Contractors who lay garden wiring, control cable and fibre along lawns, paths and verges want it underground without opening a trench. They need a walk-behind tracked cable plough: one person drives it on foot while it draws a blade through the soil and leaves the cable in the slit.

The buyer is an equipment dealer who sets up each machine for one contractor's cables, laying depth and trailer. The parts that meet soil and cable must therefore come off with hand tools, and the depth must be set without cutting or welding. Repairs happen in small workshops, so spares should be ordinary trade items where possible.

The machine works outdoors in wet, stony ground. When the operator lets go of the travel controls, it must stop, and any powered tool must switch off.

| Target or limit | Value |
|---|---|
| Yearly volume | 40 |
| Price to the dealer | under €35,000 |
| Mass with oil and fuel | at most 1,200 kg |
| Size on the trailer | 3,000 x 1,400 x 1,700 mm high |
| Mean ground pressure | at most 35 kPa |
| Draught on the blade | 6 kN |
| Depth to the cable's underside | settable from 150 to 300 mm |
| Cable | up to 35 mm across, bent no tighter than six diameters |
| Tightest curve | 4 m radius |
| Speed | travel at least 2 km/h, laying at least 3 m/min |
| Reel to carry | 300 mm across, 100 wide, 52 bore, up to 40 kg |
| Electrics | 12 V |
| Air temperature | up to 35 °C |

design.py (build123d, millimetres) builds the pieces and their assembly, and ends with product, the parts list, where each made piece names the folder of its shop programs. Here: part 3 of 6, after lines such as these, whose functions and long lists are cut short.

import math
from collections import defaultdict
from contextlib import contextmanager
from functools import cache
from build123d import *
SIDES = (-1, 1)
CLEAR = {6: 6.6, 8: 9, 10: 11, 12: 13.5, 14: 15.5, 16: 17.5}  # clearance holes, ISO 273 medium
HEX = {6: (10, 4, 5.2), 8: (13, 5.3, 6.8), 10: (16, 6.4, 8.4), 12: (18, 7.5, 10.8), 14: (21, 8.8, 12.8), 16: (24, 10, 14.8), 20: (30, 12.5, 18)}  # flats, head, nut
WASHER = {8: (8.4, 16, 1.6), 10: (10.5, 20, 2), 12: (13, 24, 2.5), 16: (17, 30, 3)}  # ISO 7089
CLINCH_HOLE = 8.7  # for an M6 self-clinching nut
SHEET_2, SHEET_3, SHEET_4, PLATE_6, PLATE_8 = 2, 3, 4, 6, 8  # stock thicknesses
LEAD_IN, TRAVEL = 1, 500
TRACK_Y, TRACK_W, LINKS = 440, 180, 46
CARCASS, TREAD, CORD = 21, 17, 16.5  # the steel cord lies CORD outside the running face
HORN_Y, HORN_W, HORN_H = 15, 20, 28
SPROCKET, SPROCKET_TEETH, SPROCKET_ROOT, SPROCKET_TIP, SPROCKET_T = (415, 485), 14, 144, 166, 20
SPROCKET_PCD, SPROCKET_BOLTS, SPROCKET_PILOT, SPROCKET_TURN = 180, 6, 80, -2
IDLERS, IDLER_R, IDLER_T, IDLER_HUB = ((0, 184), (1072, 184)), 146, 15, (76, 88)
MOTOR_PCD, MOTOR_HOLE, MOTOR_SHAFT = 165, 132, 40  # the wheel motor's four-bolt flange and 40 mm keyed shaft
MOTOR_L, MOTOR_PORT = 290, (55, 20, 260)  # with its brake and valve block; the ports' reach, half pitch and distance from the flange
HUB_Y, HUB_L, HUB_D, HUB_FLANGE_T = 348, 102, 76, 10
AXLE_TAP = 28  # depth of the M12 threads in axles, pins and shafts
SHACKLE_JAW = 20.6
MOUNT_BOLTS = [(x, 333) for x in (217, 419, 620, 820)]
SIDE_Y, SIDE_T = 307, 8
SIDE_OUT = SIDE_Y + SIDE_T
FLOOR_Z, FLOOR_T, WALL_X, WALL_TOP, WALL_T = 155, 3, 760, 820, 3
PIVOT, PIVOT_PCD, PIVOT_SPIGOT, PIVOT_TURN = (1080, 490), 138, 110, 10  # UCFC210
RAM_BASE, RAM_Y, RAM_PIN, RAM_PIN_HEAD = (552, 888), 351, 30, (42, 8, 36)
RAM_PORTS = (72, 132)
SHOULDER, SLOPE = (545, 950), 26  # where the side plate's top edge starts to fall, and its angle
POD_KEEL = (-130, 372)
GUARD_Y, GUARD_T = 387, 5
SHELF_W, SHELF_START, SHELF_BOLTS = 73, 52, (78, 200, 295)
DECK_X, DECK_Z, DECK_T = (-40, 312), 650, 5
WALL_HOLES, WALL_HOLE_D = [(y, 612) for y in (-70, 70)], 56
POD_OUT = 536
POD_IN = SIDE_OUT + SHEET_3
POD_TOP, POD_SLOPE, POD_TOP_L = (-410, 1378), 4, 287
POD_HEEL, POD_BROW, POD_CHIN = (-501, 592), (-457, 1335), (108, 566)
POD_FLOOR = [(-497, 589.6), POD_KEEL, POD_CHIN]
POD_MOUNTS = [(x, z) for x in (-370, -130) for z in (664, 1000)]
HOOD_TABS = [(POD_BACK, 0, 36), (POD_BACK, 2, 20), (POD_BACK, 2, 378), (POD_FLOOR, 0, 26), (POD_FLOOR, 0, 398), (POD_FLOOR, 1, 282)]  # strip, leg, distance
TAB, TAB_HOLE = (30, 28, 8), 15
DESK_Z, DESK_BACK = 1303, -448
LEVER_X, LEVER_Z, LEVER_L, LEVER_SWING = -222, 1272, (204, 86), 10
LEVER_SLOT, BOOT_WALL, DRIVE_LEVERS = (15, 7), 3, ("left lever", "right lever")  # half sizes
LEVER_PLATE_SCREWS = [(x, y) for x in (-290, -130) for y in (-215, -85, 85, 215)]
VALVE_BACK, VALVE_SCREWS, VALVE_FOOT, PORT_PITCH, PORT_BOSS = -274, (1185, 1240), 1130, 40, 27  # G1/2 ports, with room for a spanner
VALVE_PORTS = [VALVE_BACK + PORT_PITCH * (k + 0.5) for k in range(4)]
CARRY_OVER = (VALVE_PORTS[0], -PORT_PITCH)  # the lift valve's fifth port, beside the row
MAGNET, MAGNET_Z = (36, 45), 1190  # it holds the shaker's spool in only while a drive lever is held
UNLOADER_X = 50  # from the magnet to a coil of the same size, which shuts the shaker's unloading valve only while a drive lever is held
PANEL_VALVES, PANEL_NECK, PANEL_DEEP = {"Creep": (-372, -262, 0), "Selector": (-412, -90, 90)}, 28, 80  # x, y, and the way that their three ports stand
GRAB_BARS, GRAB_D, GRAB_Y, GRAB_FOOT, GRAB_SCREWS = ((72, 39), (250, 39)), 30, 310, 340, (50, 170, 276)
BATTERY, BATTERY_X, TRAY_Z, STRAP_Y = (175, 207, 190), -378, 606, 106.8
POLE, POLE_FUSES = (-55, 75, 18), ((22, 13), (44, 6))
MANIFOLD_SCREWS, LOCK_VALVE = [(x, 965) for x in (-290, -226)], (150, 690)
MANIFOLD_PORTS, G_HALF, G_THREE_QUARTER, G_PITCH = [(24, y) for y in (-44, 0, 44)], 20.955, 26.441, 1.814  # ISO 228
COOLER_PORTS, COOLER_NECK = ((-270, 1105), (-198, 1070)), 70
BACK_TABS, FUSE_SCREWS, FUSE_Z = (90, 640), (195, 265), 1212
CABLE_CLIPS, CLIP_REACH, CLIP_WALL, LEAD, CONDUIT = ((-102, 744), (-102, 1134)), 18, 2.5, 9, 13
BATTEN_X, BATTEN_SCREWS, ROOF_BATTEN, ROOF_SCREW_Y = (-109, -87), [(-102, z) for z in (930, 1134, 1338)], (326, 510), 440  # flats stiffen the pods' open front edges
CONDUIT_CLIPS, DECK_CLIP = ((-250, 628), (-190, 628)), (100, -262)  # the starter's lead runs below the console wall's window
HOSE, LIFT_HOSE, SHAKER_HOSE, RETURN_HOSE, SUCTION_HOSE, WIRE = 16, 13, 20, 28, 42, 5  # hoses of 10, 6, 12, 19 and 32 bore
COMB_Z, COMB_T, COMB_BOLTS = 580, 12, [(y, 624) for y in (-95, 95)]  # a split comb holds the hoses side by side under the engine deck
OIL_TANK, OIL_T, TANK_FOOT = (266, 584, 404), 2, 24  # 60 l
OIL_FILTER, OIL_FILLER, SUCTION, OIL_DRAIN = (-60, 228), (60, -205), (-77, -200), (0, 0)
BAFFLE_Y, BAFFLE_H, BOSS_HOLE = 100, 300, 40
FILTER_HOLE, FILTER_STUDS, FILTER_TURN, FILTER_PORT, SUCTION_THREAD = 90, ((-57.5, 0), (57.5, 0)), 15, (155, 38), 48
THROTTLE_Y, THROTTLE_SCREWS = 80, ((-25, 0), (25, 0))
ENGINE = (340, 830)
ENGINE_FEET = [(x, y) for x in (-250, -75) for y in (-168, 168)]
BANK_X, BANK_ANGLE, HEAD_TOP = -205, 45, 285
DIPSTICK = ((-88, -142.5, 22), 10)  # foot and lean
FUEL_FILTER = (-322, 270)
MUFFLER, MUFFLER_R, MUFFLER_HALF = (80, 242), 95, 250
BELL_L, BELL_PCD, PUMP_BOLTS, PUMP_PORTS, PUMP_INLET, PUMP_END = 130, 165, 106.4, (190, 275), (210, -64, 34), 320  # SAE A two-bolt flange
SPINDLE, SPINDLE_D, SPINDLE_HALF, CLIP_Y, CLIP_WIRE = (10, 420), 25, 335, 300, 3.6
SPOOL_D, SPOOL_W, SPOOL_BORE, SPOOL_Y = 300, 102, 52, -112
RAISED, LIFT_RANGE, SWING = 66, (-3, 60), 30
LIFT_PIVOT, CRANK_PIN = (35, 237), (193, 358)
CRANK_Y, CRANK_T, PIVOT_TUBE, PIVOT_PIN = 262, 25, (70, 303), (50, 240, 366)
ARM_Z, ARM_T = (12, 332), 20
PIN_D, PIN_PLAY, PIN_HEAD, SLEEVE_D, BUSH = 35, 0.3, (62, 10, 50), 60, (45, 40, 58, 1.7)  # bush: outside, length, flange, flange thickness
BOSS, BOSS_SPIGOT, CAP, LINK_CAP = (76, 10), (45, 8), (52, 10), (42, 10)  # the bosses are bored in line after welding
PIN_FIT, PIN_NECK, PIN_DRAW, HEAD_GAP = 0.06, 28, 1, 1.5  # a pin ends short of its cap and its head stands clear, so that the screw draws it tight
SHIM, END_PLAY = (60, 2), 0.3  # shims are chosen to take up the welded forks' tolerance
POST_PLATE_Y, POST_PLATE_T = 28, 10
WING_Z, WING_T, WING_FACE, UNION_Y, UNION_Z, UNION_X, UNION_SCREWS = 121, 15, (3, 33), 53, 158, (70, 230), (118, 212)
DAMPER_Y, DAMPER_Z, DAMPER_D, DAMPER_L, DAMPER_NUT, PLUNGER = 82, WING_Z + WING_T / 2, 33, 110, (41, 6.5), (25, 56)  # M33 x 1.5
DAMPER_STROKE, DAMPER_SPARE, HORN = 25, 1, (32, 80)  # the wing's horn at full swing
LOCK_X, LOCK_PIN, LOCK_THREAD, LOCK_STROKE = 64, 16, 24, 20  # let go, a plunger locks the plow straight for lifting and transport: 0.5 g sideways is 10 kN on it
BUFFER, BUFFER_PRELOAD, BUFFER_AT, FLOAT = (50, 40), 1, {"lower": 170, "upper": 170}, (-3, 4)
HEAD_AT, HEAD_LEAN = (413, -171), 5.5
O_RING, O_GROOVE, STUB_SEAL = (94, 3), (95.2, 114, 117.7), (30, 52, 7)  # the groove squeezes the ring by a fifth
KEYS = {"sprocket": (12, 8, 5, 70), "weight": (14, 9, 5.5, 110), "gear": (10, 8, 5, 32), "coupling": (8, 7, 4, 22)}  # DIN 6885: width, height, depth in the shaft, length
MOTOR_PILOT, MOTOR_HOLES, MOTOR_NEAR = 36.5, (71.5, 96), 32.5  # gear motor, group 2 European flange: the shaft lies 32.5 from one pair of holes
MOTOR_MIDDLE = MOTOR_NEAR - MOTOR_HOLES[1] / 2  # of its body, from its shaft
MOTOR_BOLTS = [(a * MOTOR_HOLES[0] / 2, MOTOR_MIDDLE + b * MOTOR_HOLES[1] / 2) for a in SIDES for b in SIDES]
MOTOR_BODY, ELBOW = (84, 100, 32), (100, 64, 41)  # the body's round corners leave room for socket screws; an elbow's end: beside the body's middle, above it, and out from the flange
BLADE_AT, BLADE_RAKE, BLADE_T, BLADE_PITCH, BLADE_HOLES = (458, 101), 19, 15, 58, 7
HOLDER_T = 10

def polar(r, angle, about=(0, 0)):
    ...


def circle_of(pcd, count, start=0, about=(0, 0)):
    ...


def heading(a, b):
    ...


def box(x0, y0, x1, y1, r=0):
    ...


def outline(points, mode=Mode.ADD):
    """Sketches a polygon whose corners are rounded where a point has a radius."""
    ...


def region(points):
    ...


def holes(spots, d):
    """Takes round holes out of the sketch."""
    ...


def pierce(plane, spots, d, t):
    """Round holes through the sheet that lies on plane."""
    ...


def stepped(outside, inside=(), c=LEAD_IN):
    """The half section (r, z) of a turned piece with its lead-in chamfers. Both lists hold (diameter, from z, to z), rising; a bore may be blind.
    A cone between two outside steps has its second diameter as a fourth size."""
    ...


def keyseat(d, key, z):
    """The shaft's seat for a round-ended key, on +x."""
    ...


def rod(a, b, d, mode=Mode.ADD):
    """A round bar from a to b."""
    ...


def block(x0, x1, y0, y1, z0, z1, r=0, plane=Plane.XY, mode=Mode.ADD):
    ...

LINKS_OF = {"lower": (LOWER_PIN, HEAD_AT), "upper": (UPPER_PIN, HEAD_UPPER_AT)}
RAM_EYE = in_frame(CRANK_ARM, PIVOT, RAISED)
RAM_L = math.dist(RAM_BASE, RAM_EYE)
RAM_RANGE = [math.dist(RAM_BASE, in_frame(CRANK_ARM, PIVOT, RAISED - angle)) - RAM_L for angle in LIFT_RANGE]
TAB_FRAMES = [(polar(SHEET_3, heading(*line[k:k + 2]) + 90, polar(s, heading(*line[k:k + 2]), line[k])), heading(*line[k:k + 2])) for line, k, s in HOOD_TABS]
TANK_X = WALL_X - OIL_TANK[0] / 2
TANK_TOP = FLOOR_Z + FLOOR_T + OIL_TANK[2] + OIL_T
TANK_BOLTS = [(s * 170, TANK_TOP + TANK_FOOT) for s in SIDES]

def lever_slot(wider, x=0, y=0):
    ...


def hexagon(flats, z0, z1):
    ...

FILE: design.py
def make_lock_nut(d):
    flats, _, high = HEX[d]
    with BuildPart() as part:
        hexagon(flats, 0, high)
        with Locations((0, 0, high)):
            Cone(0.47 * flats, 0.4 * flats, 0.3 * d, align=(Align.CENTER, Align.CENTER, Align.MIN))
        rod((0, 0, 0), (0, 0, high + 0.3 * d), d, Mode.SUBTRACT)
    return part.part


def make_clinch_nut():
    with BuildPart() as part:
        rod((0, 0, 0), (0, 0, 4), 11)
        rod((0, 0, 0), (0, 0, -0.9), CLINCH_HOLE)
        rod((0, 0, -0.9), (0, 0, 4), 6, Mode.SUBTRACT)
    return part.part


def make_o_ring():
    bore, cord = O_RING
    with BuildPart() as part:
        Torus((bore + cord) / 2, cord / 2)
    return part.part


def make_grease_nipple():
    with BuildPart() as part:
        hexagon(7, 0, 3)
        rod((0, 0, 0), (0, 0, -6), 6)
        rod((0, 0, 3), (0, 0, 8), 4.5)
        with Locations((0, 0, 8)):
            Sphere(3.25)
    return part.part


def make_cable_clip(d):
    """A rubber-lined P-clip; its cable runs along x."""
    high = d / 2 + CLIP_WALL
    with BuildPart() as part:
        rod((-6, CLIP_REACH, high), (6, CLIP_REACH, high), 2 * high)
        block(-6, 6, -7, CLIP_REACH, 0, 2, 2)
        rod((-6, CLIP_REACH, high), (6, CLIP_REACH, high), d, Mode.SUBTRACT)
        pierce(Plane.XY, [(0, 0)], CLEAR[6], 2)
    return part.part


def make_washer(d):
    bore, outside, t = WASHER[d]
    with BuildPart() as part:
        with BuildSketch():
            Circle(outside / 2)
            Circle(bore / 2, mode=Mode.SUBTRACT)
        extrude(amount=t)
    return part.part


def make_countersunk_screw(d, length):
    with BuildPart() as part:
        with BuildSketch(Plane.XZ):
            outline([(0, 0), (1.12 * d, 0), (d / 2, -0.62 * d), (d / 2, -length), (0, -length)])
        revolve(axis=Axis.Z)
        extrude(region(circle_of(0.77 * d, 6)), amount=0.44 * d, dir=(0, 0, -1), mode=Mode.SUBTRACT)
    return part.part


def make_button_screw(d, length):
    with BuildPart() as part:
        with BuildSketch(Plane.XZ):
            outline([(0, -length), (d / 2, -length), (d / 2, 0), (0.875 * d, 0), (0.875 * d, 0.08 * d), (0.72 * d, 0.4 * d, 0.5 * d), (0.35 * d, 0.55 * d), (0, 0.55 * d)])
        revolve(axis=Axis.Z)
        extrude(Plane.XY.offset(0.55 * d) * region(circle_of(0.69 * d, 6)), amount=0.35 * d, dir=(0, 0, -1), mode=Mode.SUBTRACT)
    return part.part


def make_socket_screw(d, length):
    with BuildPart() as part:
        with BuildSketch(Plane.XZ):
            outline(stepped([(d, -length, 0), (1.5 * d + 1, 0, d)], c=0.6))
        revolve(axis=Axis.Z)
        extrude(Plane.XY.offset(d) * region(circle_of(0.87 * d, 6)), amount=0.55 * d, dir=(0, 0, -1), mode=Mode.SUBTRACT)
    return part.part


def make_ring(bore, outside, width):
    """A bearing's ring, a seal or a cap."""
    with BuildPart() as part:
        with BuildSketch():
            Circle(outside / 2)
            if bore:
                Circle(bore / 2, mode=Mode.SUBTRACT)
        extrude(amount=width)
    return part.part


def make_key(key):
    w, h, _, length = KEYS[key]
    with BuildPart() as part:
        block(-w / 2, w / 2, -length / 2, length / 2, 0, h, w / 2, Plane.YZ)
    return part.part


# ---------------------------------------------------------------- bought: undercarriage
def track_runs():
    """The running face as arcs round the wheels, each (centre, radius, from angle, to angle), with straight runs between them."""
    wheels = [(SPROCKET, SPROCKET_ROOT), (IDLERS[0], IDLER_R), (IDLERS[1], IDLER_R)]
    normals = [heading(a, b) - math.degrees(math.acos((ra - rb) / math.dist(a, b))) for (a, ra), (b, rb) in zip(wheels, wheels[1:] + wheels[:1])]
    return [(c, r, normals[k - 1], normals[k - 1] + (normals[k] - normals[k - 1]) % 360) for k, (c, r) in enumerate(wheels)]


def track_plane(link):
    """On the running face, so many links on from the sprocket's top tooth: x along the track, z outward."""
    runs = track_runs()
    legs = []
    for (c, r, a0, a1), (c2, r2, b0, _) in zip(runs, runs[1:] + runs[:1]):
        legs += [(math.radians(a1 - a0) * (r + CORD), c, r, a0, a1, None), (math.dist(polar(r, a1, c), polar(r2, b0, c2)), c, r, a1, a1, True)]
    total = sum(leg[0] for leg in legs)
    s = (link * total / LINKS + math.radians((90 + SPROCKET_TURN - runs[0][2]) % 360) * (SPROCKET_ROOT + CORD)) % total
    for length, c, r, a0, a1, straight in legs:
        if s <= length:
            angle = a0 + (a1 - a0) * s / length
            x, z = polar(s if straight else 0, angle + 90, polar(r, angle, c))
            return Plane(origin=(x, 0, z), x_dir=(-math.sin(math.radians(angle)), 0, math.cos(math.radians(angle))), z_dir=(math.cos(math.radians(angle)), 0, math.sin(math.radians(angle))))
        s -= length

def make_track():
    def loop(out):
        arcs = [Edge.make_three_point_arc(*[polar(r + out, a, c) for a in (a0, (a0 + a1) / 2, a1)]) for c, r, a0, a1 in track_runs()]
        return Face(Wire([e for a, b in zip(arcs, arcs[1:] + arcs[:1]) for e in (a, Edge.make_line(a @ 1, b @ 0))]))

    lug = [(-20, 17), (10, 17), (10, 34), (22, 48), (18, TRACK_W / 2 - 1), (-10, TRACK_W / 2 - 1), (-8, 58), (-20, 46)]
    horn = [(-13, 3), (13, 3), (6, -HORN_H), (-6, -HORN_H)]
    with BuildPart() as part:
        with BuildSketch(Plane.XZ):
            add(loop(CARCASS))
            add(loop(0), mode=Mode.SUBTRACT)
        extrude(amount=TRACK_W / 2, both=True)
        add([Solid.extrude(p.offset(CARCASS - 4) * region([(x, s * y) for x, y in lug]), p.z_dir * (TREAD + 4)) for s in SIDES for k in range(LINKS) for p in [track_plane(k + 0.5 + s / 4)]])
        add([Solid.extrude(Plane(origin=p.origin + p.y_dir * s * HORN_Y, x_dir=p.x_dir, z_dir=-p.y_dir) * region(horn), p.y_dir * s * HORN_W) for s in SIDES for k in range(LINKS) for p in [track_plane(k + 0.5)]])
        add([Solid.extrude(p.offset(-4) * region(box(-23, -13, 23, 13)), p.z_dir * (CARCASS + 6)) for k in range(LINKS) for p in [track_plane(k)]], mode=Mode.SUBTRACT)  # the pockets between the core bars
        block(-300, 1400, -TRACK_W, TRACK_W, -20, 0, mode=Mode.SUBTRACT)
    return part.part


def make_track_motor():
    reach, half, back = MOTOR_PORT
    with BuildPart() as part:
        with BuildSketch(Plane.XZ):
            outline(stepped([(118, -230, -205), (128, -205, -115), (118, -115, -95), (130, -95, -10), (MOTOR_HOLE - 0.2, -10, 0), (200, 0, 18), (118, 18, 31)], [(50.1, -40, 31)], 2))
        revolve(axis=Axis.Z)
        pierce(Plane.XY, circle_of(MOTOR_PCD, 4, 45), CLEAR[12], 18)
        block(-42, 42, -42, 42, -MOTOR_L, -230, 6)  # the overcentre and brake-release valve
        for s in SIDES:
            rod((-42, s * half, -back), (-reach, s * half, -back), PORT_BOSS)  # G1/2 ports
    return part.part


def make_track_motor_shaft():
    seat = HUB_Y - SIDE_OUT
    end = seat + HUB_L - SPROCKET_T - 1
    with BuildPart() as part:
        with BuildSketch(Plane.XZ):
            outline(stepped([(50, -39.9, seat), (MOTOR_SHAFT - 0.02, seat, end)], [(12, end - AXLE_TAP, end)]))
        revolve(axis=Axis.Z)
        keyseat(MOTOR_SHAFT, "sprocket", seat + 40)
    return part.part


def make_shackle():
    ear, drop, bow = SHACKLE_JAW / 2, 48, 28
    with BuildPart() as part:
        with Locations(Pos(0, 0, -drop) * Rot(90, 0, 0)):
            Torus(bow, 7)
        block(-ear, ear, -20, 20, -drop, 20, mode=Mode.SUBTRACT)
        for s in SIDES:
            rod((s * ear, 0, 0), (s * (ear + 13), 0, 0), 33)
            rod((s * (ear + 6.5), 0, 0), (s * (ear + 6.5), 0, -25), 12)
        rod((-40, 0, 0), (40, 0, 0), 16, Mode.SUBTRACT)
    return part.part


def make_shackle_pin():
    half = SHACKLE_JAW / 2 + 13
    with BuildPart() as part:
        hexagon(24, half, half + 16)
        rod((0, 0, half), (0, 0, -half - 10), 16)
    return part.part


# ---------------------------------------------------------------- bought: lift, plow and reel
def make_flange_bearing():
    with BuildPart() as part:
        with BuildSketch(Plane.XZ):
            outline([(31.1, -SIDE_T), (PIVOT_SPIGOT / 2, -SIDE_T), (PIVOT_SPIGOT / 2, 0), (82.5, 0), (82.5, 12, 3), (62, 14), (54, 30, 6), (45, 30), (45, 24), (31.1, 24)])
        revolve(axis=Axis.Z)
        for x, y in circle_of(PIVOT_PCD, 4):
            rod((x, y, 0), (x, y, 24), 26)
            rod((x, y, 0), (x, y, 24), 16, Mode.SUBTRACT)
        rod((*polar(52, 45), 20), (*polar(64, 45), 34), 7)  # grease nipple
    return part.part


def make_bearing_insert():
    with BuildPart() as part:
        with BuildSketch(Plane.XZ):
            outline(stepped([(62, PIVOT_TUBE[1] - SIDE_OUT, 24.1), (68, 24.1, PIVOT_PIN[2] - SIDE_OUT + 0.3)], [(PIVOT_PIN[0], PIVOT_TUBE[1] - SIDE_OUT, PIVOT_PIN[2] - SIDE_OUT + 0.3)]))
        revolve(axis=Axis.Z)
    return part.part


def make_ram_barrel():
    half = (GUARD_Y - SIDE_OUT) / 2 - 0.5
    with BuildPart() as part:
        rod((0, -half, 0), (0, half, 0), 48)
        rod((18, 0, 0), (420, 0, 0), 60)
        rod((420, 0, 0), (438, 0, 0), 64)
        for x in RAM_PORTS:
            rod((x, 0, 0), (x, 0, -52), 16)
            rod((x, -14, -52), (x, 14, -52), 24)  # G3/8 banjos
        rod((RAM_PORTS[1], 0, -36), (380, 0, -36), 10)
        rod((380, 0, -41), (380, 0, 0), 16)
        rod((0, -half, 0), (0, half, 0), RAM_PIN + 0.05, Mode.SUBTRACT)
        rod((150 + RAM_RANGE[0], 0, 0), (190 + RAM_RANGE[1], 0, 0), 50, Mode.SUBTRACT)
        rod((150, 0, 0), (440, 0, 0), 30, Mode.SUBTRACT)
    return part.part


def make_ram_rod():
    with BuildPart() as part:
        rod((150, 0, 0), (190, 0, 0), 49.9)
        rod((190, 0, 0), (RAM_L - 28, 0, 0), 29.9)
        extrude(Plane.YZ.offset(RAM_L - 62) * region(circle_of(41, 6, 30)), amount=14, dir=(1, 0, 0))
        rod((RAM_L, -12.5, 0), (RAM_L, 12.5, 0), 66)
        rod((RAM_L, 0, 30), (RAM_L, 0, 37), 8)  # the eye's grease nipple
        rod((RAM_L, 0, 37), (RAM_L, 0, 45), 6)
        rod((RAM_L, -13, 0), (RAM_L, 13, 0), RAM_PIN, Mode.SUBTRACT)
        for s in SIDES:
            rod((RAM_L, s * 12.5, 0), (RAM_L, s * 20, 0), 56, Mode.SUBTRACT)
    return part.part


def make_buffer():
    with BuildPart() as part:
        rod((0, 0, 0), (0, 0, BUFFER[1]), BUFFER[0])
        rod((0, 0, 0), (0, 0, -POST_PLATE_T), 10)
    return part.part


def make_damper():  # along z, from its back
    d, long = PLUNGER
    floor = DAMPER_L + 3 - long
    with BuildPart() as part:
        with BuildSketch(Plane.XZ):
            outline(stepped([(DAMPER_D, 0, DAMPER_L)], [(d + 3, floor, floor + 6 + DAMPER_STROKE), (d, floor + 6 + DAMPER_STROKE, DAMPER_L)], 0.5))
        revolve(axis=Axis.Z)
    return part.part


def make_damper_plunger():  # along z, up to its face
    d, long = PLUNGER
    with BuildPart() as part:
        with BuildSketch(Plane.XZ):
            outline(stepped([(d + 2.9, -long, 6 - long), (d - 0.1, 6 - long, 0)], c=0.5))
        revolve(axis=Axis.Z)
    return part.part


def make_swing_lock():
    with BuildPart() as part:
        hexagon(27, 0, 14)
        rod((0, 0, 0), (0, 0, -ARM_T), LOCK_THREAD)
        rod((0, 0, 14), (0, 0, 30), 22)
        rod((0, 0, -ARM_T), (0, 0, 30), 10, Mode.SUBTRACT)
        rod((0, 0, -ARM_T), (0, 0, 20), LOCK_PIN + 0.05, Mode.SUBTRACT)
    return part.part


def make_swing_lock_pin():
    knob = 30 + LOCK_STROKE
    with BuildPart() as part:
        with BuildSketch(Plane.XZ):
            outline(stepped([(LOCK_PIN, -ARM_T, 20), (9.9, 20, knob), (22, knob, knob + 12), (33, knob + 12, knob + 24)]))
        revolve(axis=Axis.Z)
    return part.part


def make_hose_union():  # its neck lies where the lift cheek comes to its stop
    x0, x1 = UNION_X
    base = WING_Z + WING_T - UNION_Z
    with BuildPart() as part:
        for a, b, d in ((0, 32, 27), (32, 72, 16), (72, 98, 27), (98, 122, 16), (122, x1 - x0, 27)):
            rod((x0 + a, 0, 0), (x0 + b, 0, 0), d)
        for a in (57, 104):
            extrude(Plane.YZ.offset(x0 + a) * region(circle_of(31, 6, 30)), amount=12, dir=(1, 0, 0))
        for x in UNION_SCREWS:
            block(x - 8, x + 8, -8, 8, base, -3)
            rod((x, 0, base), (x, 0, base + 13), 8, Mode.SUBTRACT)
    return part.part


def make_gear_motor():
    wide, long, corner = MOTOR_BODY
    with BuildPart() as part:
        block(-wide / 2, wide / 2, MOTOR_MIDDLE - long / 2, MOTOR_MIDDLE + long / 2, 16, 66, corner)
        for a in SIDES:
            for b in SIDES:
                for angle in (25, 45, 65):
                    x, y = polar(corner + 1, angle, (wide / 2 - corner, long / 2 - corner))
                    rod((a * x, MOTOR_MIDDLE + b * y, 16), (a * x, MOTOR_MIDDLE + b * y, 66), 6, Mode.SUBTRACT)  # flutes
        rod((0, MOTOR_MIDDLE, 16), (0, MOTOR_MIDDLE, 13), 76)
        rod((0, 0, 13), (0, 0, 50), 40.1, Mode.SUBTRACT)
        rod((0, MOTOR_MIDDLE, 62), (0, MOTOR_MIDDLE, 66), 40, Mode.SUBTRACT)
        for s in SIDES:
            rod((s * wide / 2, MOTOR_MIDDLE, ELBOW[2]), (s * (wide / 2 - 14), MOTOR_MIDDLE, ELBOW[2]), 20, Mode.SUBTRACT)
    return part.part


def make_motor_flange():
    with BuildPart() as part:
        block(-45, 45, MOTOR_MIDDLE - 57, MOTOR_MIDDLE + 57, 0, 16, 9)
        rod((0, 0, 0), (0, 0, -5), MOTOR_PILOT - 0.04)
        pierce(Plane.XY, MOTOR_BOLTS, CLEAR[8], 16)
        rod((0, 0, -5), (0, 0, 16), 18.1, Mode.SUBTRACT)
        rod((0, MOTOR_MIDDLE, 13), (0, MOTOR_MIDDLE, 16), 76, Mode.SUBTRACT)
    return part.part


def make_motor_cap():
    with BuildPart() as part:
        extrude(Plane.XY.offset(66) * region([(-42, -24, 8), (0, -48, 20), (42, -24, 8), (42, 24, 8), (0, 48, 20), (-42, 24, 8)]), amount=20, dir=(0, 0, 1))
        for x in (-28, 28):
            for y in (-20, 20):
                rod((x, y, 86), (x, y, 93), 16)
        rod((0, 0, 66), (0, 0, 62), 40)
        block(-36, 36, -8, 8, 86, 89, 3)
    return part.part


def make_motor_elbow():
    """A hose's elbow on the motor's port: it leaves along x and turns to y."""
    x, r = ELBOW[0] - MOTOR_BODY[0] / 2, 24
    with BuildPart() as part:
        extrude(Plane.YZ * region(circle_of(31, 6)), amount=22, dir=(1, 0, 0))
        with BuildLine() as path:
            Line((22, 0), (x - r, 0))
            RadiusArc((x - r, 0), (x, r), -r)
            Line((x, r), (x, r + 4))
        with BuildSketch(Plane.YZ.offset(22)):
            Circle(8)
        sweep(path=path.line)
        rod((x, r + 4, 0), (x, ELBOW[1], 0), 27)
        rod((0, 0, 0), (-12, 0, 0), 20)
    return part.part


def make_gear_motor_shaft():
    with BuildPart() as part:
        rod((0, 0, 49.9), (0, 0, 13.1), 40)
        rod((0, 0, 13.1), (0, 0, -40), 18)
        block(6, 11, -2, 2, -36, -14)
    return part.part


def make_coupling(big, big_key, big_deep, small_deep, length):
    """A jaw coupling with two keyed bores; the small one is 18."""
    with BuildPart() as part:
        with BuildSketch(Plane.XZ):
            outline(stepped([(65, 0, length / 2 - 6), (61, length / 2 - 6, length / 2 + 6), (65, length / 2 + 6, length)], [(big, 0, big_deep), (18.02, length - small_deep, length)], 0.5))
        revolve(axis=Axis.Z)
        block(0, big / 2 + 3.3, -big_key / 2, big_key / 2, 0, big_deep, mode=Mode.SUBTRACT)
        block(0, 11.3, -2, 2, length - small_deep, length, mode=Mode.SUBTRACT)
    return part.part


def make_grommet(hole, t):
    with BuildPart() as part:
        with BuildSketch(Plane.XZ):
            outline(stepped([(hole + 4, -2.5, 0), (hole, 0, t), (hole + 8, t, t + 4)], [(hole - 8, -2.5, t + 4)]))
        revolve(axis=Axis.Z)
    return part.part


def make_plug():
    with BuildPart() as part:
        hexagon(22, 0, 8)
        rod((0, 0, 0), (0, 0, -9), 16)
    return part.part


def make_tank_plug():
    with BuildPart() as part:
        with BuildSketch(Plane.XZ):
            outline(stepped([(30, -10, 0), (38, 0, 4)]))
        revolve(axis=Axis.Z)
        extrude(Plane.XY.offset(4) * region(circle_of(19.6, 6)), amount=8, dir=(0, 0, -1), mode=Mode.SUBTRACT)
    return part.part


def make_spool():
    half, drum = SPOOL_W / 2, 68
    with BuildPart() as part:
        with BuildSketch(Plane.XZ):
            outline([(drum, -half + 3), (SPOOL_D / 2 - 4, -half + 3), (SPOOL_D / 2 - 4, -half), (SPOOL_D / 2, -half), (SPOOL_D / 2, 6 - half), (90, 6 - half), (90, half - 6),
                     (SPOOL_D / 2, half - 6), (SPOOL_D / 2, half), (SPOOL_D / 2 - 4, half), (SPOOL_D / 2 - 4, half - 3), (drum, half - 3)])
            outline(box(SPOOL_BORE / 2, 2 - half, SPOOL_BORE / 2 + 4, half - 2))
        revolve(axis=Axis.Z)
        with PolarLocations(49, 6):
            Box(42, 4, SPOOL_W - 30)
        with Locations(*[(0, 0, s * (half - 1.5)) for s in SIDES]):
            with PolarLocations((drum + SPOOL_D / 2 - 3) / 2, 20):
                Box(SPOOL_D / 2 - 3 - drum, 2, 3)
        rod((44.5, 0, 6 - half), (44.5, 0, half - 6), 17)
        rod((44.5, 0, -half), (44.5, 0, half), 11, Mode.SUBTRACT)  # for a winder's drive pin
    return part.part


def make_r_clip():
    with BuildPart() as part:
        with BuildLine() as path:
            Line((-24, 0), (38, 0))
            ThreePointArc((38, 0), (51, 13), (38, 26))
            Spline((38, 26), (17, 11), (0, SPINDLE_D / 2 + CLIP_WIRE / 2 + 0.2), (-14, 9), (-26, 16), tangents=((-1, 0), (-1, 0.8)))
        with BuildSketch(Plane.YZ.offset(-24)):
            Circle(CLIP_WIRE / 2)
        sweep(path=path.line)
    return part.part


# ---------------------------------------------------------------- bought: engine and pump
def bank(s):
    """A cylinder's plane: z along its bore, s * y outward."""
    return Plane(origin=(BANK_X, 0, 0), x_dir=(1, 0, 0), z_dir=(0, s * math.sin(math.radians(BANK_ANGLE)), math.cos(math.radians(BANK_ANGLE))))


def make_engine_block():
    base = DECK_Z - ENGINE[1]
    with BuildPart() as part:
        extrude(Plane.YZ * region([(-150, base), (150, base), (150, 20, 20), (45, 125, 20), (-45, 125, 20), (-150, 20, 20)]), amount=282, dir=(-1, 0, 0))
        block(-270, -55, -185, 185, base, base + 22, 14)
        for s in SIDES:
            block(-55, 55, -52, 52, 100, HEAD_TOP, 22, bank(s))
            for z in range(140, 232, 13):
                block(-75, 75, -70, 70, z, z + 4, 26, bank(s))
            block(-75, 75, -70, 70, 240, HEAD_TOP, 14, bank(s))
            for x in (-95, -50, -12):
                block(x - 3, x + 3, *sorted((s * 140, s * 160)), base + 22, 10)  # ribs
            for y, z in ((138, -60), (132, 30), (88, 82), (138, -140)):
                rod((-30, s * y, z), (8, s * y, z), 26)  # the cover's bolt bosses
        rod(DIPSTICK[0], (DIPSTICK[0][0], *polar(290, 90 + DIPSTICK[1], DIPSTICK[0][1:])), 11, Mode.SUBTRACT)
        rod((0, 0, 0), (-120, 0, 0), 40.1, Mode.SUBTRACT)
        for x, y in ENGINE_FEET:
            rod((x, y, base), (x, y, base + 22), 10, Mode.SUBTRACT)
        for y, z in circle_of(BELL_PCD, 4, 45):
            rod((0, y, z), (-24, y, z), 10, Mode.SUBTRACT)
    return part.part


def make_intake():
    with BuildPart() as part:
        rod((-235, -150, 232), (-235, 150, 232), 44)
        block(-275, -165, -70, 70, 215, 357, 10)  # carburettor
        block(-330, -275, -135, 135, 290, 357, 10)  # air duct
        for s in SIDES:
            block(-75, 75, -70, 70, 100, HEAD_TOP + 60, 0, bank(s), Mode.SUBTRACT)
    return part.part


def make_head_bolts():
    """The bolted strap on a cylinder head."""
    with BuildPart() as part:
        block(75, 79, -52, 52, 281, HEAD_TOP + 22, 0)
        for y in (-42, 0, 42):
            extrude(Plane.YZ.offset(79) * region(circle_of(16, 6, 0, (y, HEAD_TOP + 8))), amount=8, dir=(1, 0, 0))
    return part.part


def make_lifting_eye():
    with BuildPart() as part:
        with BuildSketch():
            outline([(204, 156, 8), (227, 135, 8), (272, 180, 20), (272, 256, 17), (236, 256, 17), (236, 195, 20)])
            holes([(254, 236)], 20)
        extrude(amount=2)
    return part.part


def make_starter_boot():
    with BuildPart() as part:
        rod((-172, -210, -24), (-150, -210, -24), 24)
    return part.part


def make_fuel_filter():
    with BuildPart() as part:
        rod((*FUEL_FILTER, -22), (*FUEL_FILTER, 22), 56)
        fillet(part.edges().filter_by(GeomType.CIRCLE), 8)
        rod((*FUEL_FILTER, -36), (*FUEL_FILTER, 36), 12)
        block(FUEL_FILTER[0] - 10, FUEL_FILTER[0] + 10, 240, 250, -8, 8)
    return part.part


def make_crankshaft():
    with BuildPart() as part:
        rod((-119.9, 0, 0), (20, 0, 0), 40)
        rod((20, 0, 0), (62, 0, 0), 36.5)
        block(26, 58, -4, 4, 14, 21.25)
    return part.part


def make_rocker_cover():
    with BuildPart() as part:
        with BuildSketch():
            outline([(-68, -66, 10), (30, -66, 10), (58, -30, 10), (58, 30, 10), (30, 66, 10), (-68, 66, 10)])
        extrude(amount=12)
        with BuildSketch(Plane.XY.offset(12)):
            outline([(-62, -58, 10), (26, -58, 10), (50, -27, 10), (50, 27, 10), (26, 58, 10), (-62, 58, 10)])
        with BuildSketch(Plane.XY.offset(58)):
            outline([(-54, -48, 10), (18, -48, 10), (38, -22, 10), (38, 22, 10), (18, 48, 10), (-54, 48, 10)])
        loft()
        for x, y in ((-60, -60), (-60, 60), (30, -58), (30, 58)):
            rod((x, y, 12), (x, y, 20), 11)
    return part.part


def make_oil_cap():
    with BuildPart() as part:
        rod((0, 0, 0), (0, 0, 12), 44)
        block(-20, 20, -4, 4, 12, 26, 3)
    return part.part


def make_cylinder_tin():
    with BuildPart() as part:
        with BuildSketch():
            outline([(-77, 0), (77, 0), (77, 20, 14), (-77, 20, 14)])
        extrude(amount=135)
        block(-20, 20, 14, 20, 80, 135, mode=Mode.SUBTRACT)
        rod((0, 14, 108), (0, 40, 108), 20)  # plug cap
        block(-60, 60, 12, 62, 20, 23, 10, Plane.XZ.offset(-43))  # pressed panel
        for s in SIDES:
            block(s * 42 - 6, s * 42 + 6, 70, 128, 20, 23, 6, Plane.XZ.offset(-43))  # beads
            rod((s * 60, 20, 124), (s * 60, 26, 124), 11)  # screw heads
    return part.part


def make_fan_shroud():
    with BuildPart() as part:
        with BuildSketch(Plane.YZ.offset(-282)):
            outline([(-190, -172, 60), (190, -172, 60), (240, -60, 60), (240, 190, 50), (150, 290, 50), (-150, 290, 50), (-240, 190, 50), (-240, -60, 60)])
        extrude(amount=-92)
        fillet(part.faces().sort_by(Axis.X)[0].edges(), 25)
        rod((-374, 0, 0), (-396, 0, 0), 290)
        for r in (50, 80, 110):
            revolve(region(box(-396, r, -390, r + 18)), Axis.X, mode=Mode.SUBTRACT)
    return part.part


def make_air_cleaner():
    plan = [(-337, -198, 16), (-110, -180, 20), (-60, -150, 20), (30, -60, 20), (30, 60, 20), (-60, 150, 20), (-110, 180, 20), (-337, 198, 16)]
    with BuildPart() as part:
        with BuildSketch(Plane.XY.offset(357)):
            outline(plan)
        extrude(amount=10)
        with BuildSketch(Plane.XY.offset(367)):
            outline([(x * 0.98 - 3, y * 0.98, r) for x, y, r in plan])
        with BuildSketch(Plane.XY.offset(442)):
            outline([(x * 0.95 - 8, y * 0.95, r) for x, y, r in plan])
        loft()
        chamfer(part.faces().sort_by(Axis.Z)[-1].edges(), 5)
        block(-290, -70, -110, 110, 442, 450, 30)
        for y in (-135, 135):
            rod((-200, y, 442), (-200, y, 452), 22)
    return part.part


def make_starter():
    with BuildPart() as part:
        rod((-282, -200, -90), (-150, -200, -90), 78)
        rod((-282, -210, -30), (-188, -210, -30), 50)
        rod((-188, -210, -24), (-172, -210, -24), 14)  # battery stud
    return part.part


def make_starter_cap():
    with BuildPart() as part:
        with BuildSketch(Plane.XZ):
            outline([(0, 0), (39, 0), (39, 8, 3), (30, 8), (30, 5), (16, 5), (14, 14, 2), (0, 14)])
        revolve(axis=Axis.Z)
    return part.part


def make_oil_filter():
    with BuildPart() as part:
        with BuildSketch(Plane.XZ):
            outline([(0, 0), (42, 0), (42, 6), (40, 6), (40, 84, 12), (18, 84), (15, 88), (0, 88)])
        revolve(axis=Axis.Z)
    return part.part


def header(s, d, mode=Mode.ADD):
    x, z = MUFFLER
    start = (BANK_X + 75, s * 190, 176)
    path = Edge.make_spline([start, (BANK_X + 125, s * 205, 152), (x - 80, s * 195, 158), (x - 20, s * 180, z - 35)], tangents=[(1, 0, 0), (0.6, 0, 0.8)])
    add(Solid.sweep(Face(Wire.make_circle(d / 2, Plane(origin=start, z_dir=(1, 0, 0)))), path), mode=mode)


def make_muffler():
    x, z = MUFFLER
    with BuildPart() as part:
        rod((x, 2 - MUFFLER_HALF, z), (x, MUFFLER_HALF - 2, z), 2 * MUFFLER_R - 24)
        for s in SIDES:
            header(s, 38)
    return part.part


def make_tail_pipe():
    with BuildPart() as part:
        with BuildSketch():
            Circle(33)
            Circle(29, mode=Mode.SUBTRACT)
        extrude(amount=36)
    return part.part


def make_muffler_guard():
    x, z = MUFFLER
    axis = Plane(origin=(x, 0, z), x_dir=(1, 0, 0), z_dir=(0, -1, 0))
    with BuildPart() as part:
        rod((x, -MUFFLER_HALF, z), (x, MUFFLER_HALF, z), 2 * MUFFLER_R)
        fillet(part.edges().filter_by(GeomType.CIRCLE), 8)
        rod((x, 2 - MUFFLER_HALF, z), (x, MUFFLER_HALF - 2, z), 2 * MUFFLER_R - 8, Mode.SUBTRACT)
        slots = [Plane(origin=(x + dx, y, z + dz), x_dir=(0, 1, 0), z_dir=(dx, 0, dz)) for a in (-24, 18, 60, 102) for dx, dz in [polar(MUFFLER_R - 12, a)] for y in range(-220, 221, 22)]
        add([Solid.extrude(p * region(box(-4.5, -26, 4.5, 26, 4.5)), p.z_dir * 16) for p in slots], mode=Mode.SUBTRACT)
        for s in SIDES:
            end = axis.offset(s * (MUFFLER_HALF - 1) - 2)
            for r in (54, 72):
                for a in range(0, 360, 90):
                    arcs = [Edge.make_three_point_arc(*[polar(r + dr, a + da) for da in (-30, 0, 30)]) for dr in (-4, 4)]
                    extrude(end * Face(Wire([*arcs, Edge.make_line(arcs[0] @ 0, arcs[1] @ 0), Edge.make_line(arcs[0] @ 1, arcs[1] @ 1)])), amount=4, dir=end.z_dir, mode=Mode.SUBTRACT)
            block(x - 110, x - 5, *sorted((s * 155, s * 222)), z - 110, z - 22, mode=Mode.SUBTRACT)  # the headers pass here
            for angle in (39, -55):
                for y in (150, 232):
                    (x0, z0), (x1, z1) = (polar(MUFFLER_R + out, angle, MUFFLER) for out in (-2, 5))
                    rod((x0, s * y, z0), (x1, s * y, z1), 11)  # screw heads
    return part.part


def make_dipstick_tube():
    with BuildPart() as part:
        rod((0, 0, 0), (0, 0, 290), 11)
    return part.part


def make_dipstick():
    with BuildPart() as part:
        rod((0, 0, 0), (0, 0, 20), 16)
        with Locations(Pos(0, 0, 34) * Rot(90, 0, 0)):
            Torus(15, 5)
    return part.part


def make_bell_housing():
    with BuildPart() as part:
        with BuildSketch(Plane.XZ):
            outline([(52, 0), (95, 0), (95, 12), (66, 12), (66, BELL_L), (41.3, BELL_L), (41.3, BELL_L - 20), (52, BELL_L - 20)])
        revolve(axis=Axis.Z)
        pierce(Plane.XY, circle_of(BELL_PCD, 4, 45), CLEAR[10], 12)
        pierce(Plane.XY.offset(BELL_L - 20), circle_of(PUMP_BOLTS, 2, 90), 10, 20)
    return part.part


def make_pump():
    x, y, z = PUMP_INLET
    with BuildPart() as part:
        extrude(Plane.YZ.offset(BELL_L) * region([(-80, 0, 14), (0, -58, 44), (80, 0, 14), (0, 58, 44)]), amount=14, dir=(1, 0, 0))
        rod((BELL_L, 0, 0), (BELL_L - 6, 0, 0), 82.55)
        block(-40, 40, -52, 52, BELL_L + 14, PUMP_END, 14, Plane.YZ)
        for port in PUMP_PORTS:
            block(-42, 42, -54, 54, port + 39, port + 45, 14, Plane.YZ)
            rod((port, 0, -52), (port, 0, -72), PORT_BOSS)
        rod((x, -20, z), (x, y, z), SUCTION_HOSE + 2)  # both sections draw here, over the line of the flange's bolt
        rod((BELL_L - 6, 0, 0), (BELL_L + 60, 0, 0), 18.1, Mode.SUBTRACT)
        pierce(Plane.YZ.offset(BELL_L), circle_of(PUMP_BOLTS, 2), CLEAR[10], 14)
    return part.part


def make_pump_shaft():
    with BuildPart() as part:
        rod((BELL_L + 59.9, 0, 0), (74.1, 0, 0), 18)
        block(80, 102, -2, 2, 6, 11)
    return part.part


# ---------------------------------------------------------------- bought: controls and fittings
def make_valve(carry_over=False, magnet=False):
    back, foot, half = VALVE_BACK + PLATE_6 - LEVER_X, VALVE_FOOT - LEVER_Z, PORT_PITCH / 2
    with BuildPart() as part:
        block(back, VALVE_PORTS[-1] + half - LEVER_X, -half, half, foot + 20, -18, 4)
        block(-20, 20, -16, 16, -18, 13, 4)
        block(-20, 20, -8.05, 8.05, -12, 13, mode=Mode.SUBTRACT)
        rod((0, -16, 0), (0, 16, 0), 8.05, Mode.SUBTRACT)
        ports = [(x - LEVER_X, 0) for x in VALVE_PORTS]
        if carry_over:
            x, y = CARRY_OVER[0] - LEVER_X, CARRY_OVER[1]
            block(x - PORT_BOSS / 2, x + PORT_BOSS / 2, *sorted((0, 1.4 * y)), foot + 20, foot + 60, 4)
            ports.append((x, y))
        if magnet:
            for x in (0, UNLOADER_X):
                rod((x, half, MAGNET_Z - LEVER_Z), (x, half + MAGNET[1], MAGNET_Z - LEVER_Z), MAGNET[0])
        for x, y in ports:
            rod((x, y, foot), (x, y, foot + 20), PORT_BOSS - 1)
        for z in VALVE_SCREWS:
            rod((back, 0, z - LEVER_Z), (back + 18, 0, z - LEVER_Z), 8, Mode.SUBTRACT)
    return part.part


def make_panel_valve():
    with BuildPart() as part:
        block(-1.5 * PORT_PITCH, 1.5 * PORT_PITCH, -25, 25, 20 - PANEL_DEEP, 0, 4)
        for k in (-1, 0, 1):
            rod((k * PORT_PITCH, 0, -PANEL_DEEP), (k * PORT_PITCH, 0, 20 - PANEL_DEEP), PORT_BOSS - 1)
        rod((0, 0, 0), (0, 0, 14), PANEL_NECK)
        rod((0, 0, 14), (0, 0, 30), 10)
    return part.part


def make_creep_knob():
    with BuildPart() as part:
        with BuildSketch(Plane.XZ):
            outline(stepped([(46, 16, 22), (34, 22, 42)], [(10, 16, 30)]))
        revolve(axis=Axis.Z)
    return part.part


def make_selector_handle():
    with BuildPart() as part:
        rod((0, 0, 16), (0, 0, 38), 30)
        block(0, 58, -7, 7, 24, 38, 6)
        rod((0, 0, 16), (0, 0, 30), 10, Mode.SUBTRACT)
    return part.part


def make_lever(length):
    with BuildPart() as part:
        rod((0, -8, 0), (0, 8, 0), 22)
        rod((0, -16, 0), (0, 16, 0), 8)
        rod((0, 0, 0), (0, 0, 61), 12)
        hexagon(13, 61, 68)  # lock nut
        rod((0, 0, 68), (0, 0, length), 8)
    return part.part


def make_lever_boot():
    with BuildPart() as part:
        for wider, z0, z1 in ((BOOT_WALL + 2, -1.5, 0), (BOOT_WALL, 0, SHEET_2), (BOOT_WALL + 6, SHEET_2, 6), (BOOT_WALL, 6, 11)):
            extrude(Plane.XY.offset(z0) * region(lever_slot(wider)), amount=z1 - z0, dir=(0, 0, 1))
        extrude(region(lever_slot(0)), amount=11, both=True, mode=Mode.SUBTRACT)
    return part.part


def make_knob():
    with BuildPart() as part:
        with BuildSketch(Plane.XZ):
            outline([(4, -14), (7.5, -14), (12, 22), (12, 38, 4), (0, 38), (0, 2), (4, 2)])
        revolve(axis=Axis.Z)
    return part.part


def make_throttle():
    with BuildPart() as part:
        block(-32, 32, -12, 12, 0, 14, 3)
        block(-20, 20, -12, 12, 14, 26)
        rod((0, 0, 26), (0, 0, 34), 44)
        rod((0, -12, 0), (0, 12, 0), GRAB_D, Mode.SUBTRACT)
        pierce(Plane.XY, THROTTLE_SCREWS, 6, 14)
    return part.part


def make_throttle_strap():
    with BuildPart() as part:
        rod((0, -10, 0), (0, 10, 0), GRAB_D + 6)
        block(-32, 32, -10, 10, -4, -1)
        block(-25, 25, -12, 12, -1, 25, mode=Mode.SUBTRACT)
        pierce(Plane.XY.offset(-4), THROTTLE_SCREWS, CLEAR[6], 3)
        rod((0, -12, 0), (0, 12, 0), GRAB_D, Mode.SUBTRACT)
    return part.part


def make_throttle_lever():
    with BuildPart() as part:
        rod((0, 0, 34), (0, 0, 44), 40)
        extrude(Plane.YZ.offset(-7) * region([(0, 34), (56, 34, 5), (72, 56, 4), (60, 64, 4), (48, 44), (0, 44)]), amount=14, dir=(1, 0, 0))
    return part.part


def make_panel_switch(hole, head, high):
    with BuildPart() as part:
        with BuildSketch(Plane.XZ):
            outline(stepped([(hole, -48, 0), (hole + 8, 0, 4), (min(head, hole) - 4, 4, high - 5), (head, high - 5, high)]))
        revolve(axis=Axis.Z)
    return part.part


def make_fuse_box():
    with BuildPart() as part:
        block(-45, 45, -22, 22, 0, 4, 5)
        block(-26, 26, -22, 22, 4, 48, 4)
        pierce(Plane.XY, [(s * (FUSE_SCREWS[1] - FUSE_SCREWS[0]) / 2, 0) for s in SIDES], CLEAR[6], 4)
    return part.part


def make_battery():
    long, wide, high = BATTERY
    with BuildPart() as part:
        block(-long / 2, long / 2, -wide / 2, wide / 2, 0, high)
        fillet(part.edges(), 4)
        for s in SIDES:
            rod((POLE[0], s * POLE[1], high), (POLE[0], s * POLE[1], high + POLE[2]), 18)
    return part.part


def make_pole_boot():  # the two fuses lie under it, beside the pole
    with BuildPart() as part:
        block(-13, 13, -13, 58, 0, POLE[2] + 3, 12)
        rod((0, 0, 0), (0, 0, POLE[2]), 17, Mode.SUBTRACT)
        for y, d in POLE_FUSES:
            rod((0, y, POLE[2] - 8), (0, y, POLE[2] + 3), d, Mode.SUBTRACT)
    return part.part


def make_cooler():
    (x0, z0), (x1, z1) = POD_MOUNTS[0], POD_MOUNTS[-1]
    middle = ((x0 + x1) / 2, (z0 + z1) / 2)
    with BuildPart() as part:
        block(x0 - 14, x1 + 14, z0 - 14, z1 + 14, 60, 120, 6)
        for x, z in POD_MOUNTS:
            rod((x, z, 0), (x, z, 60), 22)
            rod((x, z, 0), (x, z, 20), 8, Mode.SUBTRACT)
        rod((*middle, 120), (*middle, 192), 262)
        rod((*middle, 126), (*middle, 189), 250, Mode.SUBTRACT)
        rod((*middle, 126), (*middle, 192), 95)
        with Locations((*middle, 160)):
            with PolarLocations(86, 10):
                Box(84, 28, 4, rotation=(35, 0, 0))
        with Locations((*middle, 190.5)):
            with PolarLocations(88, 40):
                Box(66, 6, 4, mode=Mode.SUBTRACT)  # the fan's finger guard
        for x, z in COOLER_PORTS:
            rod((x, z1 + 14, 94), (x, z + 18, 94), 34)
            rod((x, z, 94), (x, z, COOLER_NECK), 32)  # G3/4 elbows
        mirror(about=Plane.XY, mode=Mode.REPLACE)
    return part.part


def make_return_manifold():
    with BuildPart() as part:
        block(-48, 48, -62, 62, 0, 40, 4)
        pierce(Plane.XY.offset(26), MANIFOLD_PORTS, G_HALF, 14)
        rod((-12, 46, 22), (-12, 62, 22), G_THREE_QUARTER, Mode.SUBTRACT)
        pierce(Plane.XY, [(s * (MANIFOLD_SCREWS[1][0] - MANIFOLD_SCREWS[0][0]) / 2, 0) for s in SIDES], 8, 20)
    return part.part


def make_lock_valve():
    with BuildPart() as part:
        block(-45, 18, -45, 45, 0, 40, 4)
        rod((0, 0, 0), (0, 0, 40), CLEAR[10], Mode.SUBTRACT)
    return part.part


def make_tank_fitting(d, high, deep, thread=30):
    """A cap, pickup or strainer that screws into a tank's boss; the pitch is 2."""
    with BuildPart() as part:
        with BuildSketch(Plane.XZ):
            outline(stepped([(thread - 3, -deep, -12), (thread, -12, 0), (thread + 10, 0, 8), (d, 8, high)]))
        revolve(axis=Axis.Z)
    return part.part


def make_return_filter():
    with BuildPart() as part:
        with BuildSketch(Plane.XZ):
            outline(stepped([(FILTER_HOLE - 3, -225, 0), (96, 0, 62), (84, 62, 74)]))
        revolve(axis=Axis.Z)
        block(-68, 68, -12, 12, 0, 8, 11)
        pierce(Plane.XY, FILTER_STUDS, CLEAR[8], 8)
        rod(*[(*polar(r, FILTER_PORT[0] - FILTER_TURN), FILTER_PORT[1]) for r in (40, 66)], 38)  # G3/4
    return part.part


def make_weld_stud():
    with BuildPart() as part:
        rod((0, 0, 0), (0, 0, 20), 8)
    return part.part


# ---------------------------------------------------------------- where each copy goes, what holds it, and in which order
places, bodies, joins, order = defaultdict(list), {"frame": []}, [], []
benches = [order]
HOME, UP, DOWN, AHEAD, ASTERN = Location(), (0, 0, 1), (0, 0, -1), (1, 0, 0), (-1, 0, 0)
NAMED = {-1: "left", 1: "right"}


def framed(at, angle=0, y=0):
    """A frame at (x, z), turned in the side view."""
    return Pos(at[0], y, at[1]) * Rot(0, -angle, 0)


def along(y, t, s):
    """For a plate that is drawn in the side view and lies from y to y + t on side s."""
    return Pos(0, y + t if s > 0 else -y, 0) * Rot(90, 0, 0)


def across(x, t=0, s=1):
    """For a plate that is drawn in the end view and lies from x to x + t; its own x points to side s."""
    return Pos(x + t * (s < 0), 0, 0) * Rot(0, 0, 90 * s) * Rot(90, 0, 0)


def level(z, t=0, s=1):
    """For a plate that is drawn in plan and lies from z to z + t; its own y points to side s."""
    return Pos(0, 0, z + t * (s < 0)) * Rot(180 * (s < 0), 0, 0)


def axle(at, y, s):
    """For a round piece at (x, z) whose axis points to side s, y out from the middle."""
    return Pos(at[0], s * y, at[1]) * Rot(-90 * s, 0, 0)


def point(frame, *xyz):
    return [round(v, 3) for v in (frame * Pos(*xyz)).position]


def way(frame, *xyz):
    return [round(v, 6) for v in (frame * Pos(*xyz)).position - frame.position]


def fit(name, spots, body="frame"):
    """Sets copies of a piece in their places, and gives their names."""
    spots = spots if isinstance(spots, list) else [spots]
    names = [f"{name}-{len(places[name]) + k + 1}" for k in range(len(spots))]
    places[name] += spots
    bodies.setdefault(body, []).extend(names)
    return names


def step(names, frm, travel=TRAVEL, **how):
    benches[-1].append({"put": names, **({} if "path" in how or "in_place" in how else {"from": list(frm), "travel": travel}), **how})
    return names


def put(name, spots, frm, body="frame", weld=(), press=(), **how):
    """Sets copies in their places as one step of the assembly, welded to or pressed into other copies."""
    names = step(fit(name, spots, body), frm, **how)
    joins.extend([a, b, kind] for kind, others in (("weld", weld), ("press", press)) for a in names for b in others)
    return names


def drive(name, spots, body="frame", **how):
    """Puts on fasteners or other round pieces, all from the first one's +z."""
    spots = spots if isinstance(spots, list) else [spots]
    return put(name, spots, way(spots[0], *UP), body, **how)


def bolted(d, length, spots, grip, body="frame", washer=True, nut_path=None, **how):
    """Bolts whose heads bear at spots, with lock nuts behind grip."""
    drive(f"Bolt M{d}x{length}", spots, body, **how)
    behind, how = [at * Pos(0, 0, -grip) * Rot(180, 0, 0) for at in spots], {"path": nut_path} if nut_path else {}
    if washer:
        drive(f"Washer M{d}", behind, body, **how)
    drive(f"Lock nut M{d}", [at * Pos(0, 0, WASHER[d][2] if washer else 0) for at in behind], body, **how)


def screwed(d, length, spots, body="frame"):
    """Bolts on washers, into tapped holes."""
    drive(f"Washer M{d}", spots, body)
    drive(f"Bolt M{d}x{length}", [at * Pos(0, 0, WASHER[d][2]) for at in spots], body)


def clinched(sheet, spots, body="frame", **how):
    """Self-clinching nuts, pressed into the back of a thin sheet."""
    drive("Clinch nut", spots, body, press=sheet, travel=12, **how)


@contextmanager
def bench(name, frm, travel=TRAVEL, **how):
    """What is put inside is built aside, and then goes in as one."""
    benches.append([])
    yield
    steps = benches.pop()
    benches[-1].append({"group": name, "steps": steps})
    step([f"@{name}"], frm, travel, **how)

def cap(name, end, body, **how):
    drive(name, end, body, **how)
    drive("Cap screw M12x30", end * Pos(0, 0, CAP[1]), body, **how)


def pinned(pin, head, length, body, **how):
    """A pin whose head bears at head, with the cap and screw that keep it."""
    drive(pin, head, body)
    cap("Pin cap", head * Pos(0, 0, -length) * Rot(180, 0, 0), body, **how)


def locked(pin, boss, span, body, **how):
    """A pin that goes in at boss, with the cap and screw that draw it into the lock boss."""
    drive(pin, boss * Pos(0, 0, HEAD_GAP), body)
    cap("Link cap", boss * Pos(0, 0, -span) * Rot(180, 0, 0), body, **how)


def shimmed(frame, at, inside, frm, body):
    """A shim on each inner face of a fork."""
    put("Shim", [frame * axle(at, inside - SHIM[1], s) for s in SIDES], way(frame, *frm), body, travel=100)


def blade_bolted(spots, washer):
    """The bolts' plain shanks lie in the blade."""
    heads, grip = [HEAD * axle(at, BLADE_T / 2 + HOLDER_T, -1) for at in spots], BLADE_T + 2 * HOLDER_T
    drive("Blade bolt", heads, "head")
    behind = [at * Pos(0, 0, -grip) * Rot(180, 0, 0) for at in heads]
    if washer:
        drive("Washer M16", behind, "head")
    drive("Blade nut", [at * Pos(0, 0, WASHER[16][2] * washer) for at in behind], "head")


def bushed(sleeve, frame, half, body):
    for turn in (0, 180):
        drive("Bush", frame * Rot(turn, 0, 0) * Pos(0, 0, half), body, press=sleeve)
    drive("Grease nipple", frame * Pos(-SLEEVE_D / 2, 0, 0) * Rot(0, -90, 0), body, travel=20)


LIFT = framed(PIVOT, RAISED) * Pos(-LIFT_PIVOT[0], 0, -LIFT_PIVOT[1])
POST = LIFT * Rot(0, 0, -SWING)
HEAD = POST * framed(HEAD_AT, -HEAD_LEAN)
BLADE = HEAD * framed(BLADE_AT, -BLADE_RAKE)
LINK = {name: POST * framed(a, heading(a, b)) for name, (a, b) in LINKS_OF.items()}
STAND = framed(SHOULDER, -SLOPE)
POWER = framed(ENGINE)
RAM = {s: framed(RAM_BASE, heading(RAM_BASE, RAM_EYE), s * RAM_Y) for s in SIDES}
POD_ROOF = framed(POD_TOP, -POD_SLOPE)
BACK = framed(POD_BROW, heading(POD_BROW, POD_HEEL))
PANEL = {kind: Pos(x, y, DESK_Z - SHEET_3) * Rot(0, 0, turn) for kind, (x, y, turn) in PANEL_VALVES.items()}


def weld_frame():
    floor = put("Floor", HOME, UP)
    plate = {s: put("Side plate", along(SIDE_Y, SIDE_T, s), (0, s, 0), weld=floor) for s in SIDES}
    wall = put("End wall", HOME, UP, weld=floor + plate[-1] + plate[1])
    put("Engine deck", HOME, UP, weld=plate[-1] + plate[1])
    put("Tank lug", Pos(WALL_X, LOCK_VALVE[0], LOCK_VALVE[1] - PLATE_6), ASTERN, weld=wall)
    console = {}
    for s in SIDES:
        out = (0, s, 0)
        put("Liner", along(SIDE_Y - FLOOR_T, FLOOR_T, s), UP, weld=plate[s] + floor)
        put("Bolt keeper", framed(MOUNT_BOLTS[2]) * along(SIDE_Y - PLATE_8, PLATE_8, s), (0, -s, 0), weld=plate[s], travel=100)
        put("Beam pad", along(SIDE_OUT, PLATE_6, s), out, weld=plate[s])
        put("Nose plate", along(SIDE_OUT, PLATE_6, s), out, weld=plate[s])
        keel = put("Guard keel", along(SIDE_OUT, GUARD_Y - SIDE_OUT, s), out, weld=plate[s])
        guard = put("Ram guard", along(GUARD_Y, GUARD_T, s), out, weld=keel)
        put("Ram boss", axle(RAM_BASE, GUARD_Y + GUARD_T, s), out, weld=guard)
        put("Ram boss", axle(RAM_BASE, -SIDE_Y, -s), UP, weld=plate[s])
        put("Stand shelf", STAND * Pos(0, s * (SIDE_Y - SHELF_W / 2), -PLATE_8), UP, weld=plate[s])
        console[s] = put("Console wall", along(SIDE_OUT, SHEET_3, s), out, weld=plate[s])
    walls = console[-1] + console[1]
    put("Console floor", framed(POD_HEEL, heading(POD_HEEL, POD_KEEL)), ASTERN, weld=walls)
    with bench("battery tray", ASTERN):
        tray = put("Battery tray", HOME, UP)
        clinched(tray, [Pos(BATTERY_X, s * STRAP_Y, TRAY_Z - SHEET_3) * Rot(180, 0, 0) for s in SIDES])
    put("Valve bracket", across(VALVE_BACK), UP, weld=walls)
    with bench("desk", UP):
        desk = put("Desk", HOME, UP)
        clinched(desk, [Pos(x, y, DESK_Z - SHEET_3) * Rot(180, 0, 0) for x, y in LEVER_PLATE_SCREWS])
    joins.extend([sheet, wall, "weld"] for sheet in tray + desk for wall in walls)
    for s in SIDES:
        out = (0, s, 0)
        low = put("Pod floor", along(POD_IN, POD_OUT - POD_IN, s), out, weld=console[s])
        with bench(f"{NAMED[s]} pod back", out):
            back = put(f"{NAMED[s].title()} pod back", along(POD_IN, 0, s), UP)
            clinched(back, [POD_ROOF * Pos(x, s * GRAB_FOOT, -SHEET_3) * Rot(180, 0, 0) for x in GRAB_SCREWS])
        joins.append([*back, *console[s], "weld"])
        for (line, _, _), (at, angle) in zip(HOOD_TABS, TAB_FRAMES):
            put("Panel tab", framed(at, angle) * along(POD_OUT - TAB[2], TAB[2], s), out, weld=low if line is POD_FLOOR else back)
        put("Panel tab", [BACK * Pos(x, s * SIDE_OUT, 0) * level(0, TAB[2], -s) for x in BACK_TABS], ASTERN, weld=console[s])


def fit_clips():
    """The hose comb, the battens and the cables' clips go into the bare frame."""
    put("Hose comb", across(DECK_X[0] - COMB_T), UP)
    bolted(8, 30, [Pos(DECK_X[0] - COMB_T, y, z) * Rot(0, -90, 0) for y, z in COMB_BOLTS], COMB_T + DECK_T, path=[[-40, 0, 0], [0, 0, 200], [300, 0, 0]], nut_path=[[200, 0, 0], [0, 0, 900]])
    for s in SIDES:
        put("Wall batten", along(POD_IN, SHEET_3, s), (0, s, 0))
        own = [axle(at, -SIDE_OUT, -s) for at in BATTEN_SCREWS if s < 0 or at not in CABLE_CLIPS]
        bolted(6, 16, own, 2 * SHEET_3, washer=False, path=[[0, -s * 30, 0], [400, 0, 0]])
        roof = POD_ROOF * Pos(GRAB_SCREWS[-1], 0, 0) * Rot(0, 0, 90 - 90 * s)
        put("Roof batten", roof * Pos(0, 0, -2 * SHEET_3), None, path=[way(roof, 0, 0, -30), [400, 0, 0]])
        bolted(6, 16, [roof * Pos(0, ROOF_SCREW_Y, 0)], 2 * SHEET_3, washer=False, nut_path=[way(roof, 0, 0, -30), [400, 0, 0]])
    clips = [("Cable clip", axle(at, -SIDE_OUT, -1), at in BATTEN_SCREWS) for at in CABLE_CLIPS] + [("Conduit clip", axle(at, -SIDE_OUT, 1) * Rot(0, 0, 180), False) for at in CONDUIT_CLIPS]
    for name, clip, batten in clips:
        inward = [way(clip, 0, 0, 80), [0, 0, 60], [400, 0, 0]]
        drive(name, clip, path=inward)
        bolted(6, 20 if batten else 16, [clip * Pos(0, 0, 2)], 2 + SHEET_3 * (1 + batten), washer=False, path=inward)
    clip = Pos(*DECK_CLIP, DECK_Z) * Rot(0, 0, 180)
    drive("Conduit clip", clip)
    bolted(6, 16, [clip * Pos(0, 0, 2)], 2 + DECK_T, washer=False, nut_path=[[0, 0, -40], [0, -DECK_CLIP[1], 0], [0, 0, 900]])


def fit_oil_tank():
    base = Pos(TANK_X, 0, FLOOR_Z + FLOOR_T)
    with bench("oil tank", None, path=[[0, 0, 12], [-175, 0, 0], [0, 0, 1300]]):
        shell = put("Oil tank shell", base, UP)
        walls = [put("Oil tank wall", base * across(s * (OIL_TANK[0] / 2 - 3) - SHEET_2 / 2), (s, 0, 0), weld=shell)[0] for s in SIDES]
        put("Oil tank baffle", base * along(BAFFLE_Y, SHEET_2, 1), UP, weld=shell + walls)
        drain = base * Pos(*OIL_DRAIN, OIL_T)
        drive("Drain boss", drain, weld=shell)
        top = put("Oil tank top", base * Pos(0, 0, OIL_TANK[2]), UP, weld=shell + walls)
        filler, suction, seat = (Pos(TANK_X + x, y, TANK_TOP) * Rot(0, 0, FILTER_TURN) for x, y in (OIL_FILLER, SUCTION, OIL_FILTER))
        put("Tank boss", filler, UP, weld=top)
        put("Suction boss", suction, UP, weld=top)
        ring = put("Filter ring", seat, UP, weld=top)
        put("Weld stud", [seat * Pos(*at, PLATE_6) for at in FILTER_STUDS], UP, weld=ring)
        put("Tank lug", [Pos(WALL_X - PLATE_6, y, TANK_TOP) * Rot(0, 90, 0) for y, _ in TANK_BOLTS], UP, weld=top)
        drive("Suction strainer", suction * Pos(0, 0, 12))
        drive("Return filter", seat * Pos(0, 0, PLATE_6))
        drive("Lock nut M8", [seat * Pos(*at, PLATE_6 + 8) for at in FILTER_STUDS])
    drive("Tank plug", drain * Rot(180, 0, 0), travel=60)
    drive("Bolt M10x25", [Pos(WALL_X + WALL_T, y, z) * Rot(0, 90, 0) for y, z in TANK_BOLTS])
    drive("Lock nut M10", [Pos(WALL_X - PLATE_6, y, z) * Rot(0, -90, 0) for y, z in TANK_BOLTS], path=[[-55, 0, 0], [0, 0, 900]])
    drive("Oil filler", filler * Pos(0, 0, 8), path=[[0, 0, 150], [0, 80, 0], [0, 0, 700]])
    for grommet in drive("Wall grommet", [Pos(WALL_X, y, z) * Rot(0, 90, 0) for y, z in WALL_HOLES]):
        joins.append([grommet, "End wall-1", "snap"])
    put("Lock valve", Pos(WALL_X - TANK_FOOT, *LOCK_VALVE), None, path=[[-80, 0, 0], [0, 0, 900]])
    drive("Bolt M10x60", Pos(WALL_X - TANK_FOOT, LOCK_VALVE[0], LOCK_VALVE[1] + 40), path=[[0, 0, 65], [-80, 0, 0], [0, 0, 900]])
    drive("Lock nut M10", Pos(WALL_X - TANK_FOOT, LOCK_VALVE[0], LOCK_VALVE[1] - PLATE_6) * Rot(180, 0, 0), path=[[0, 0, -25], [-80, 0, 0], [0, 0, 900]])
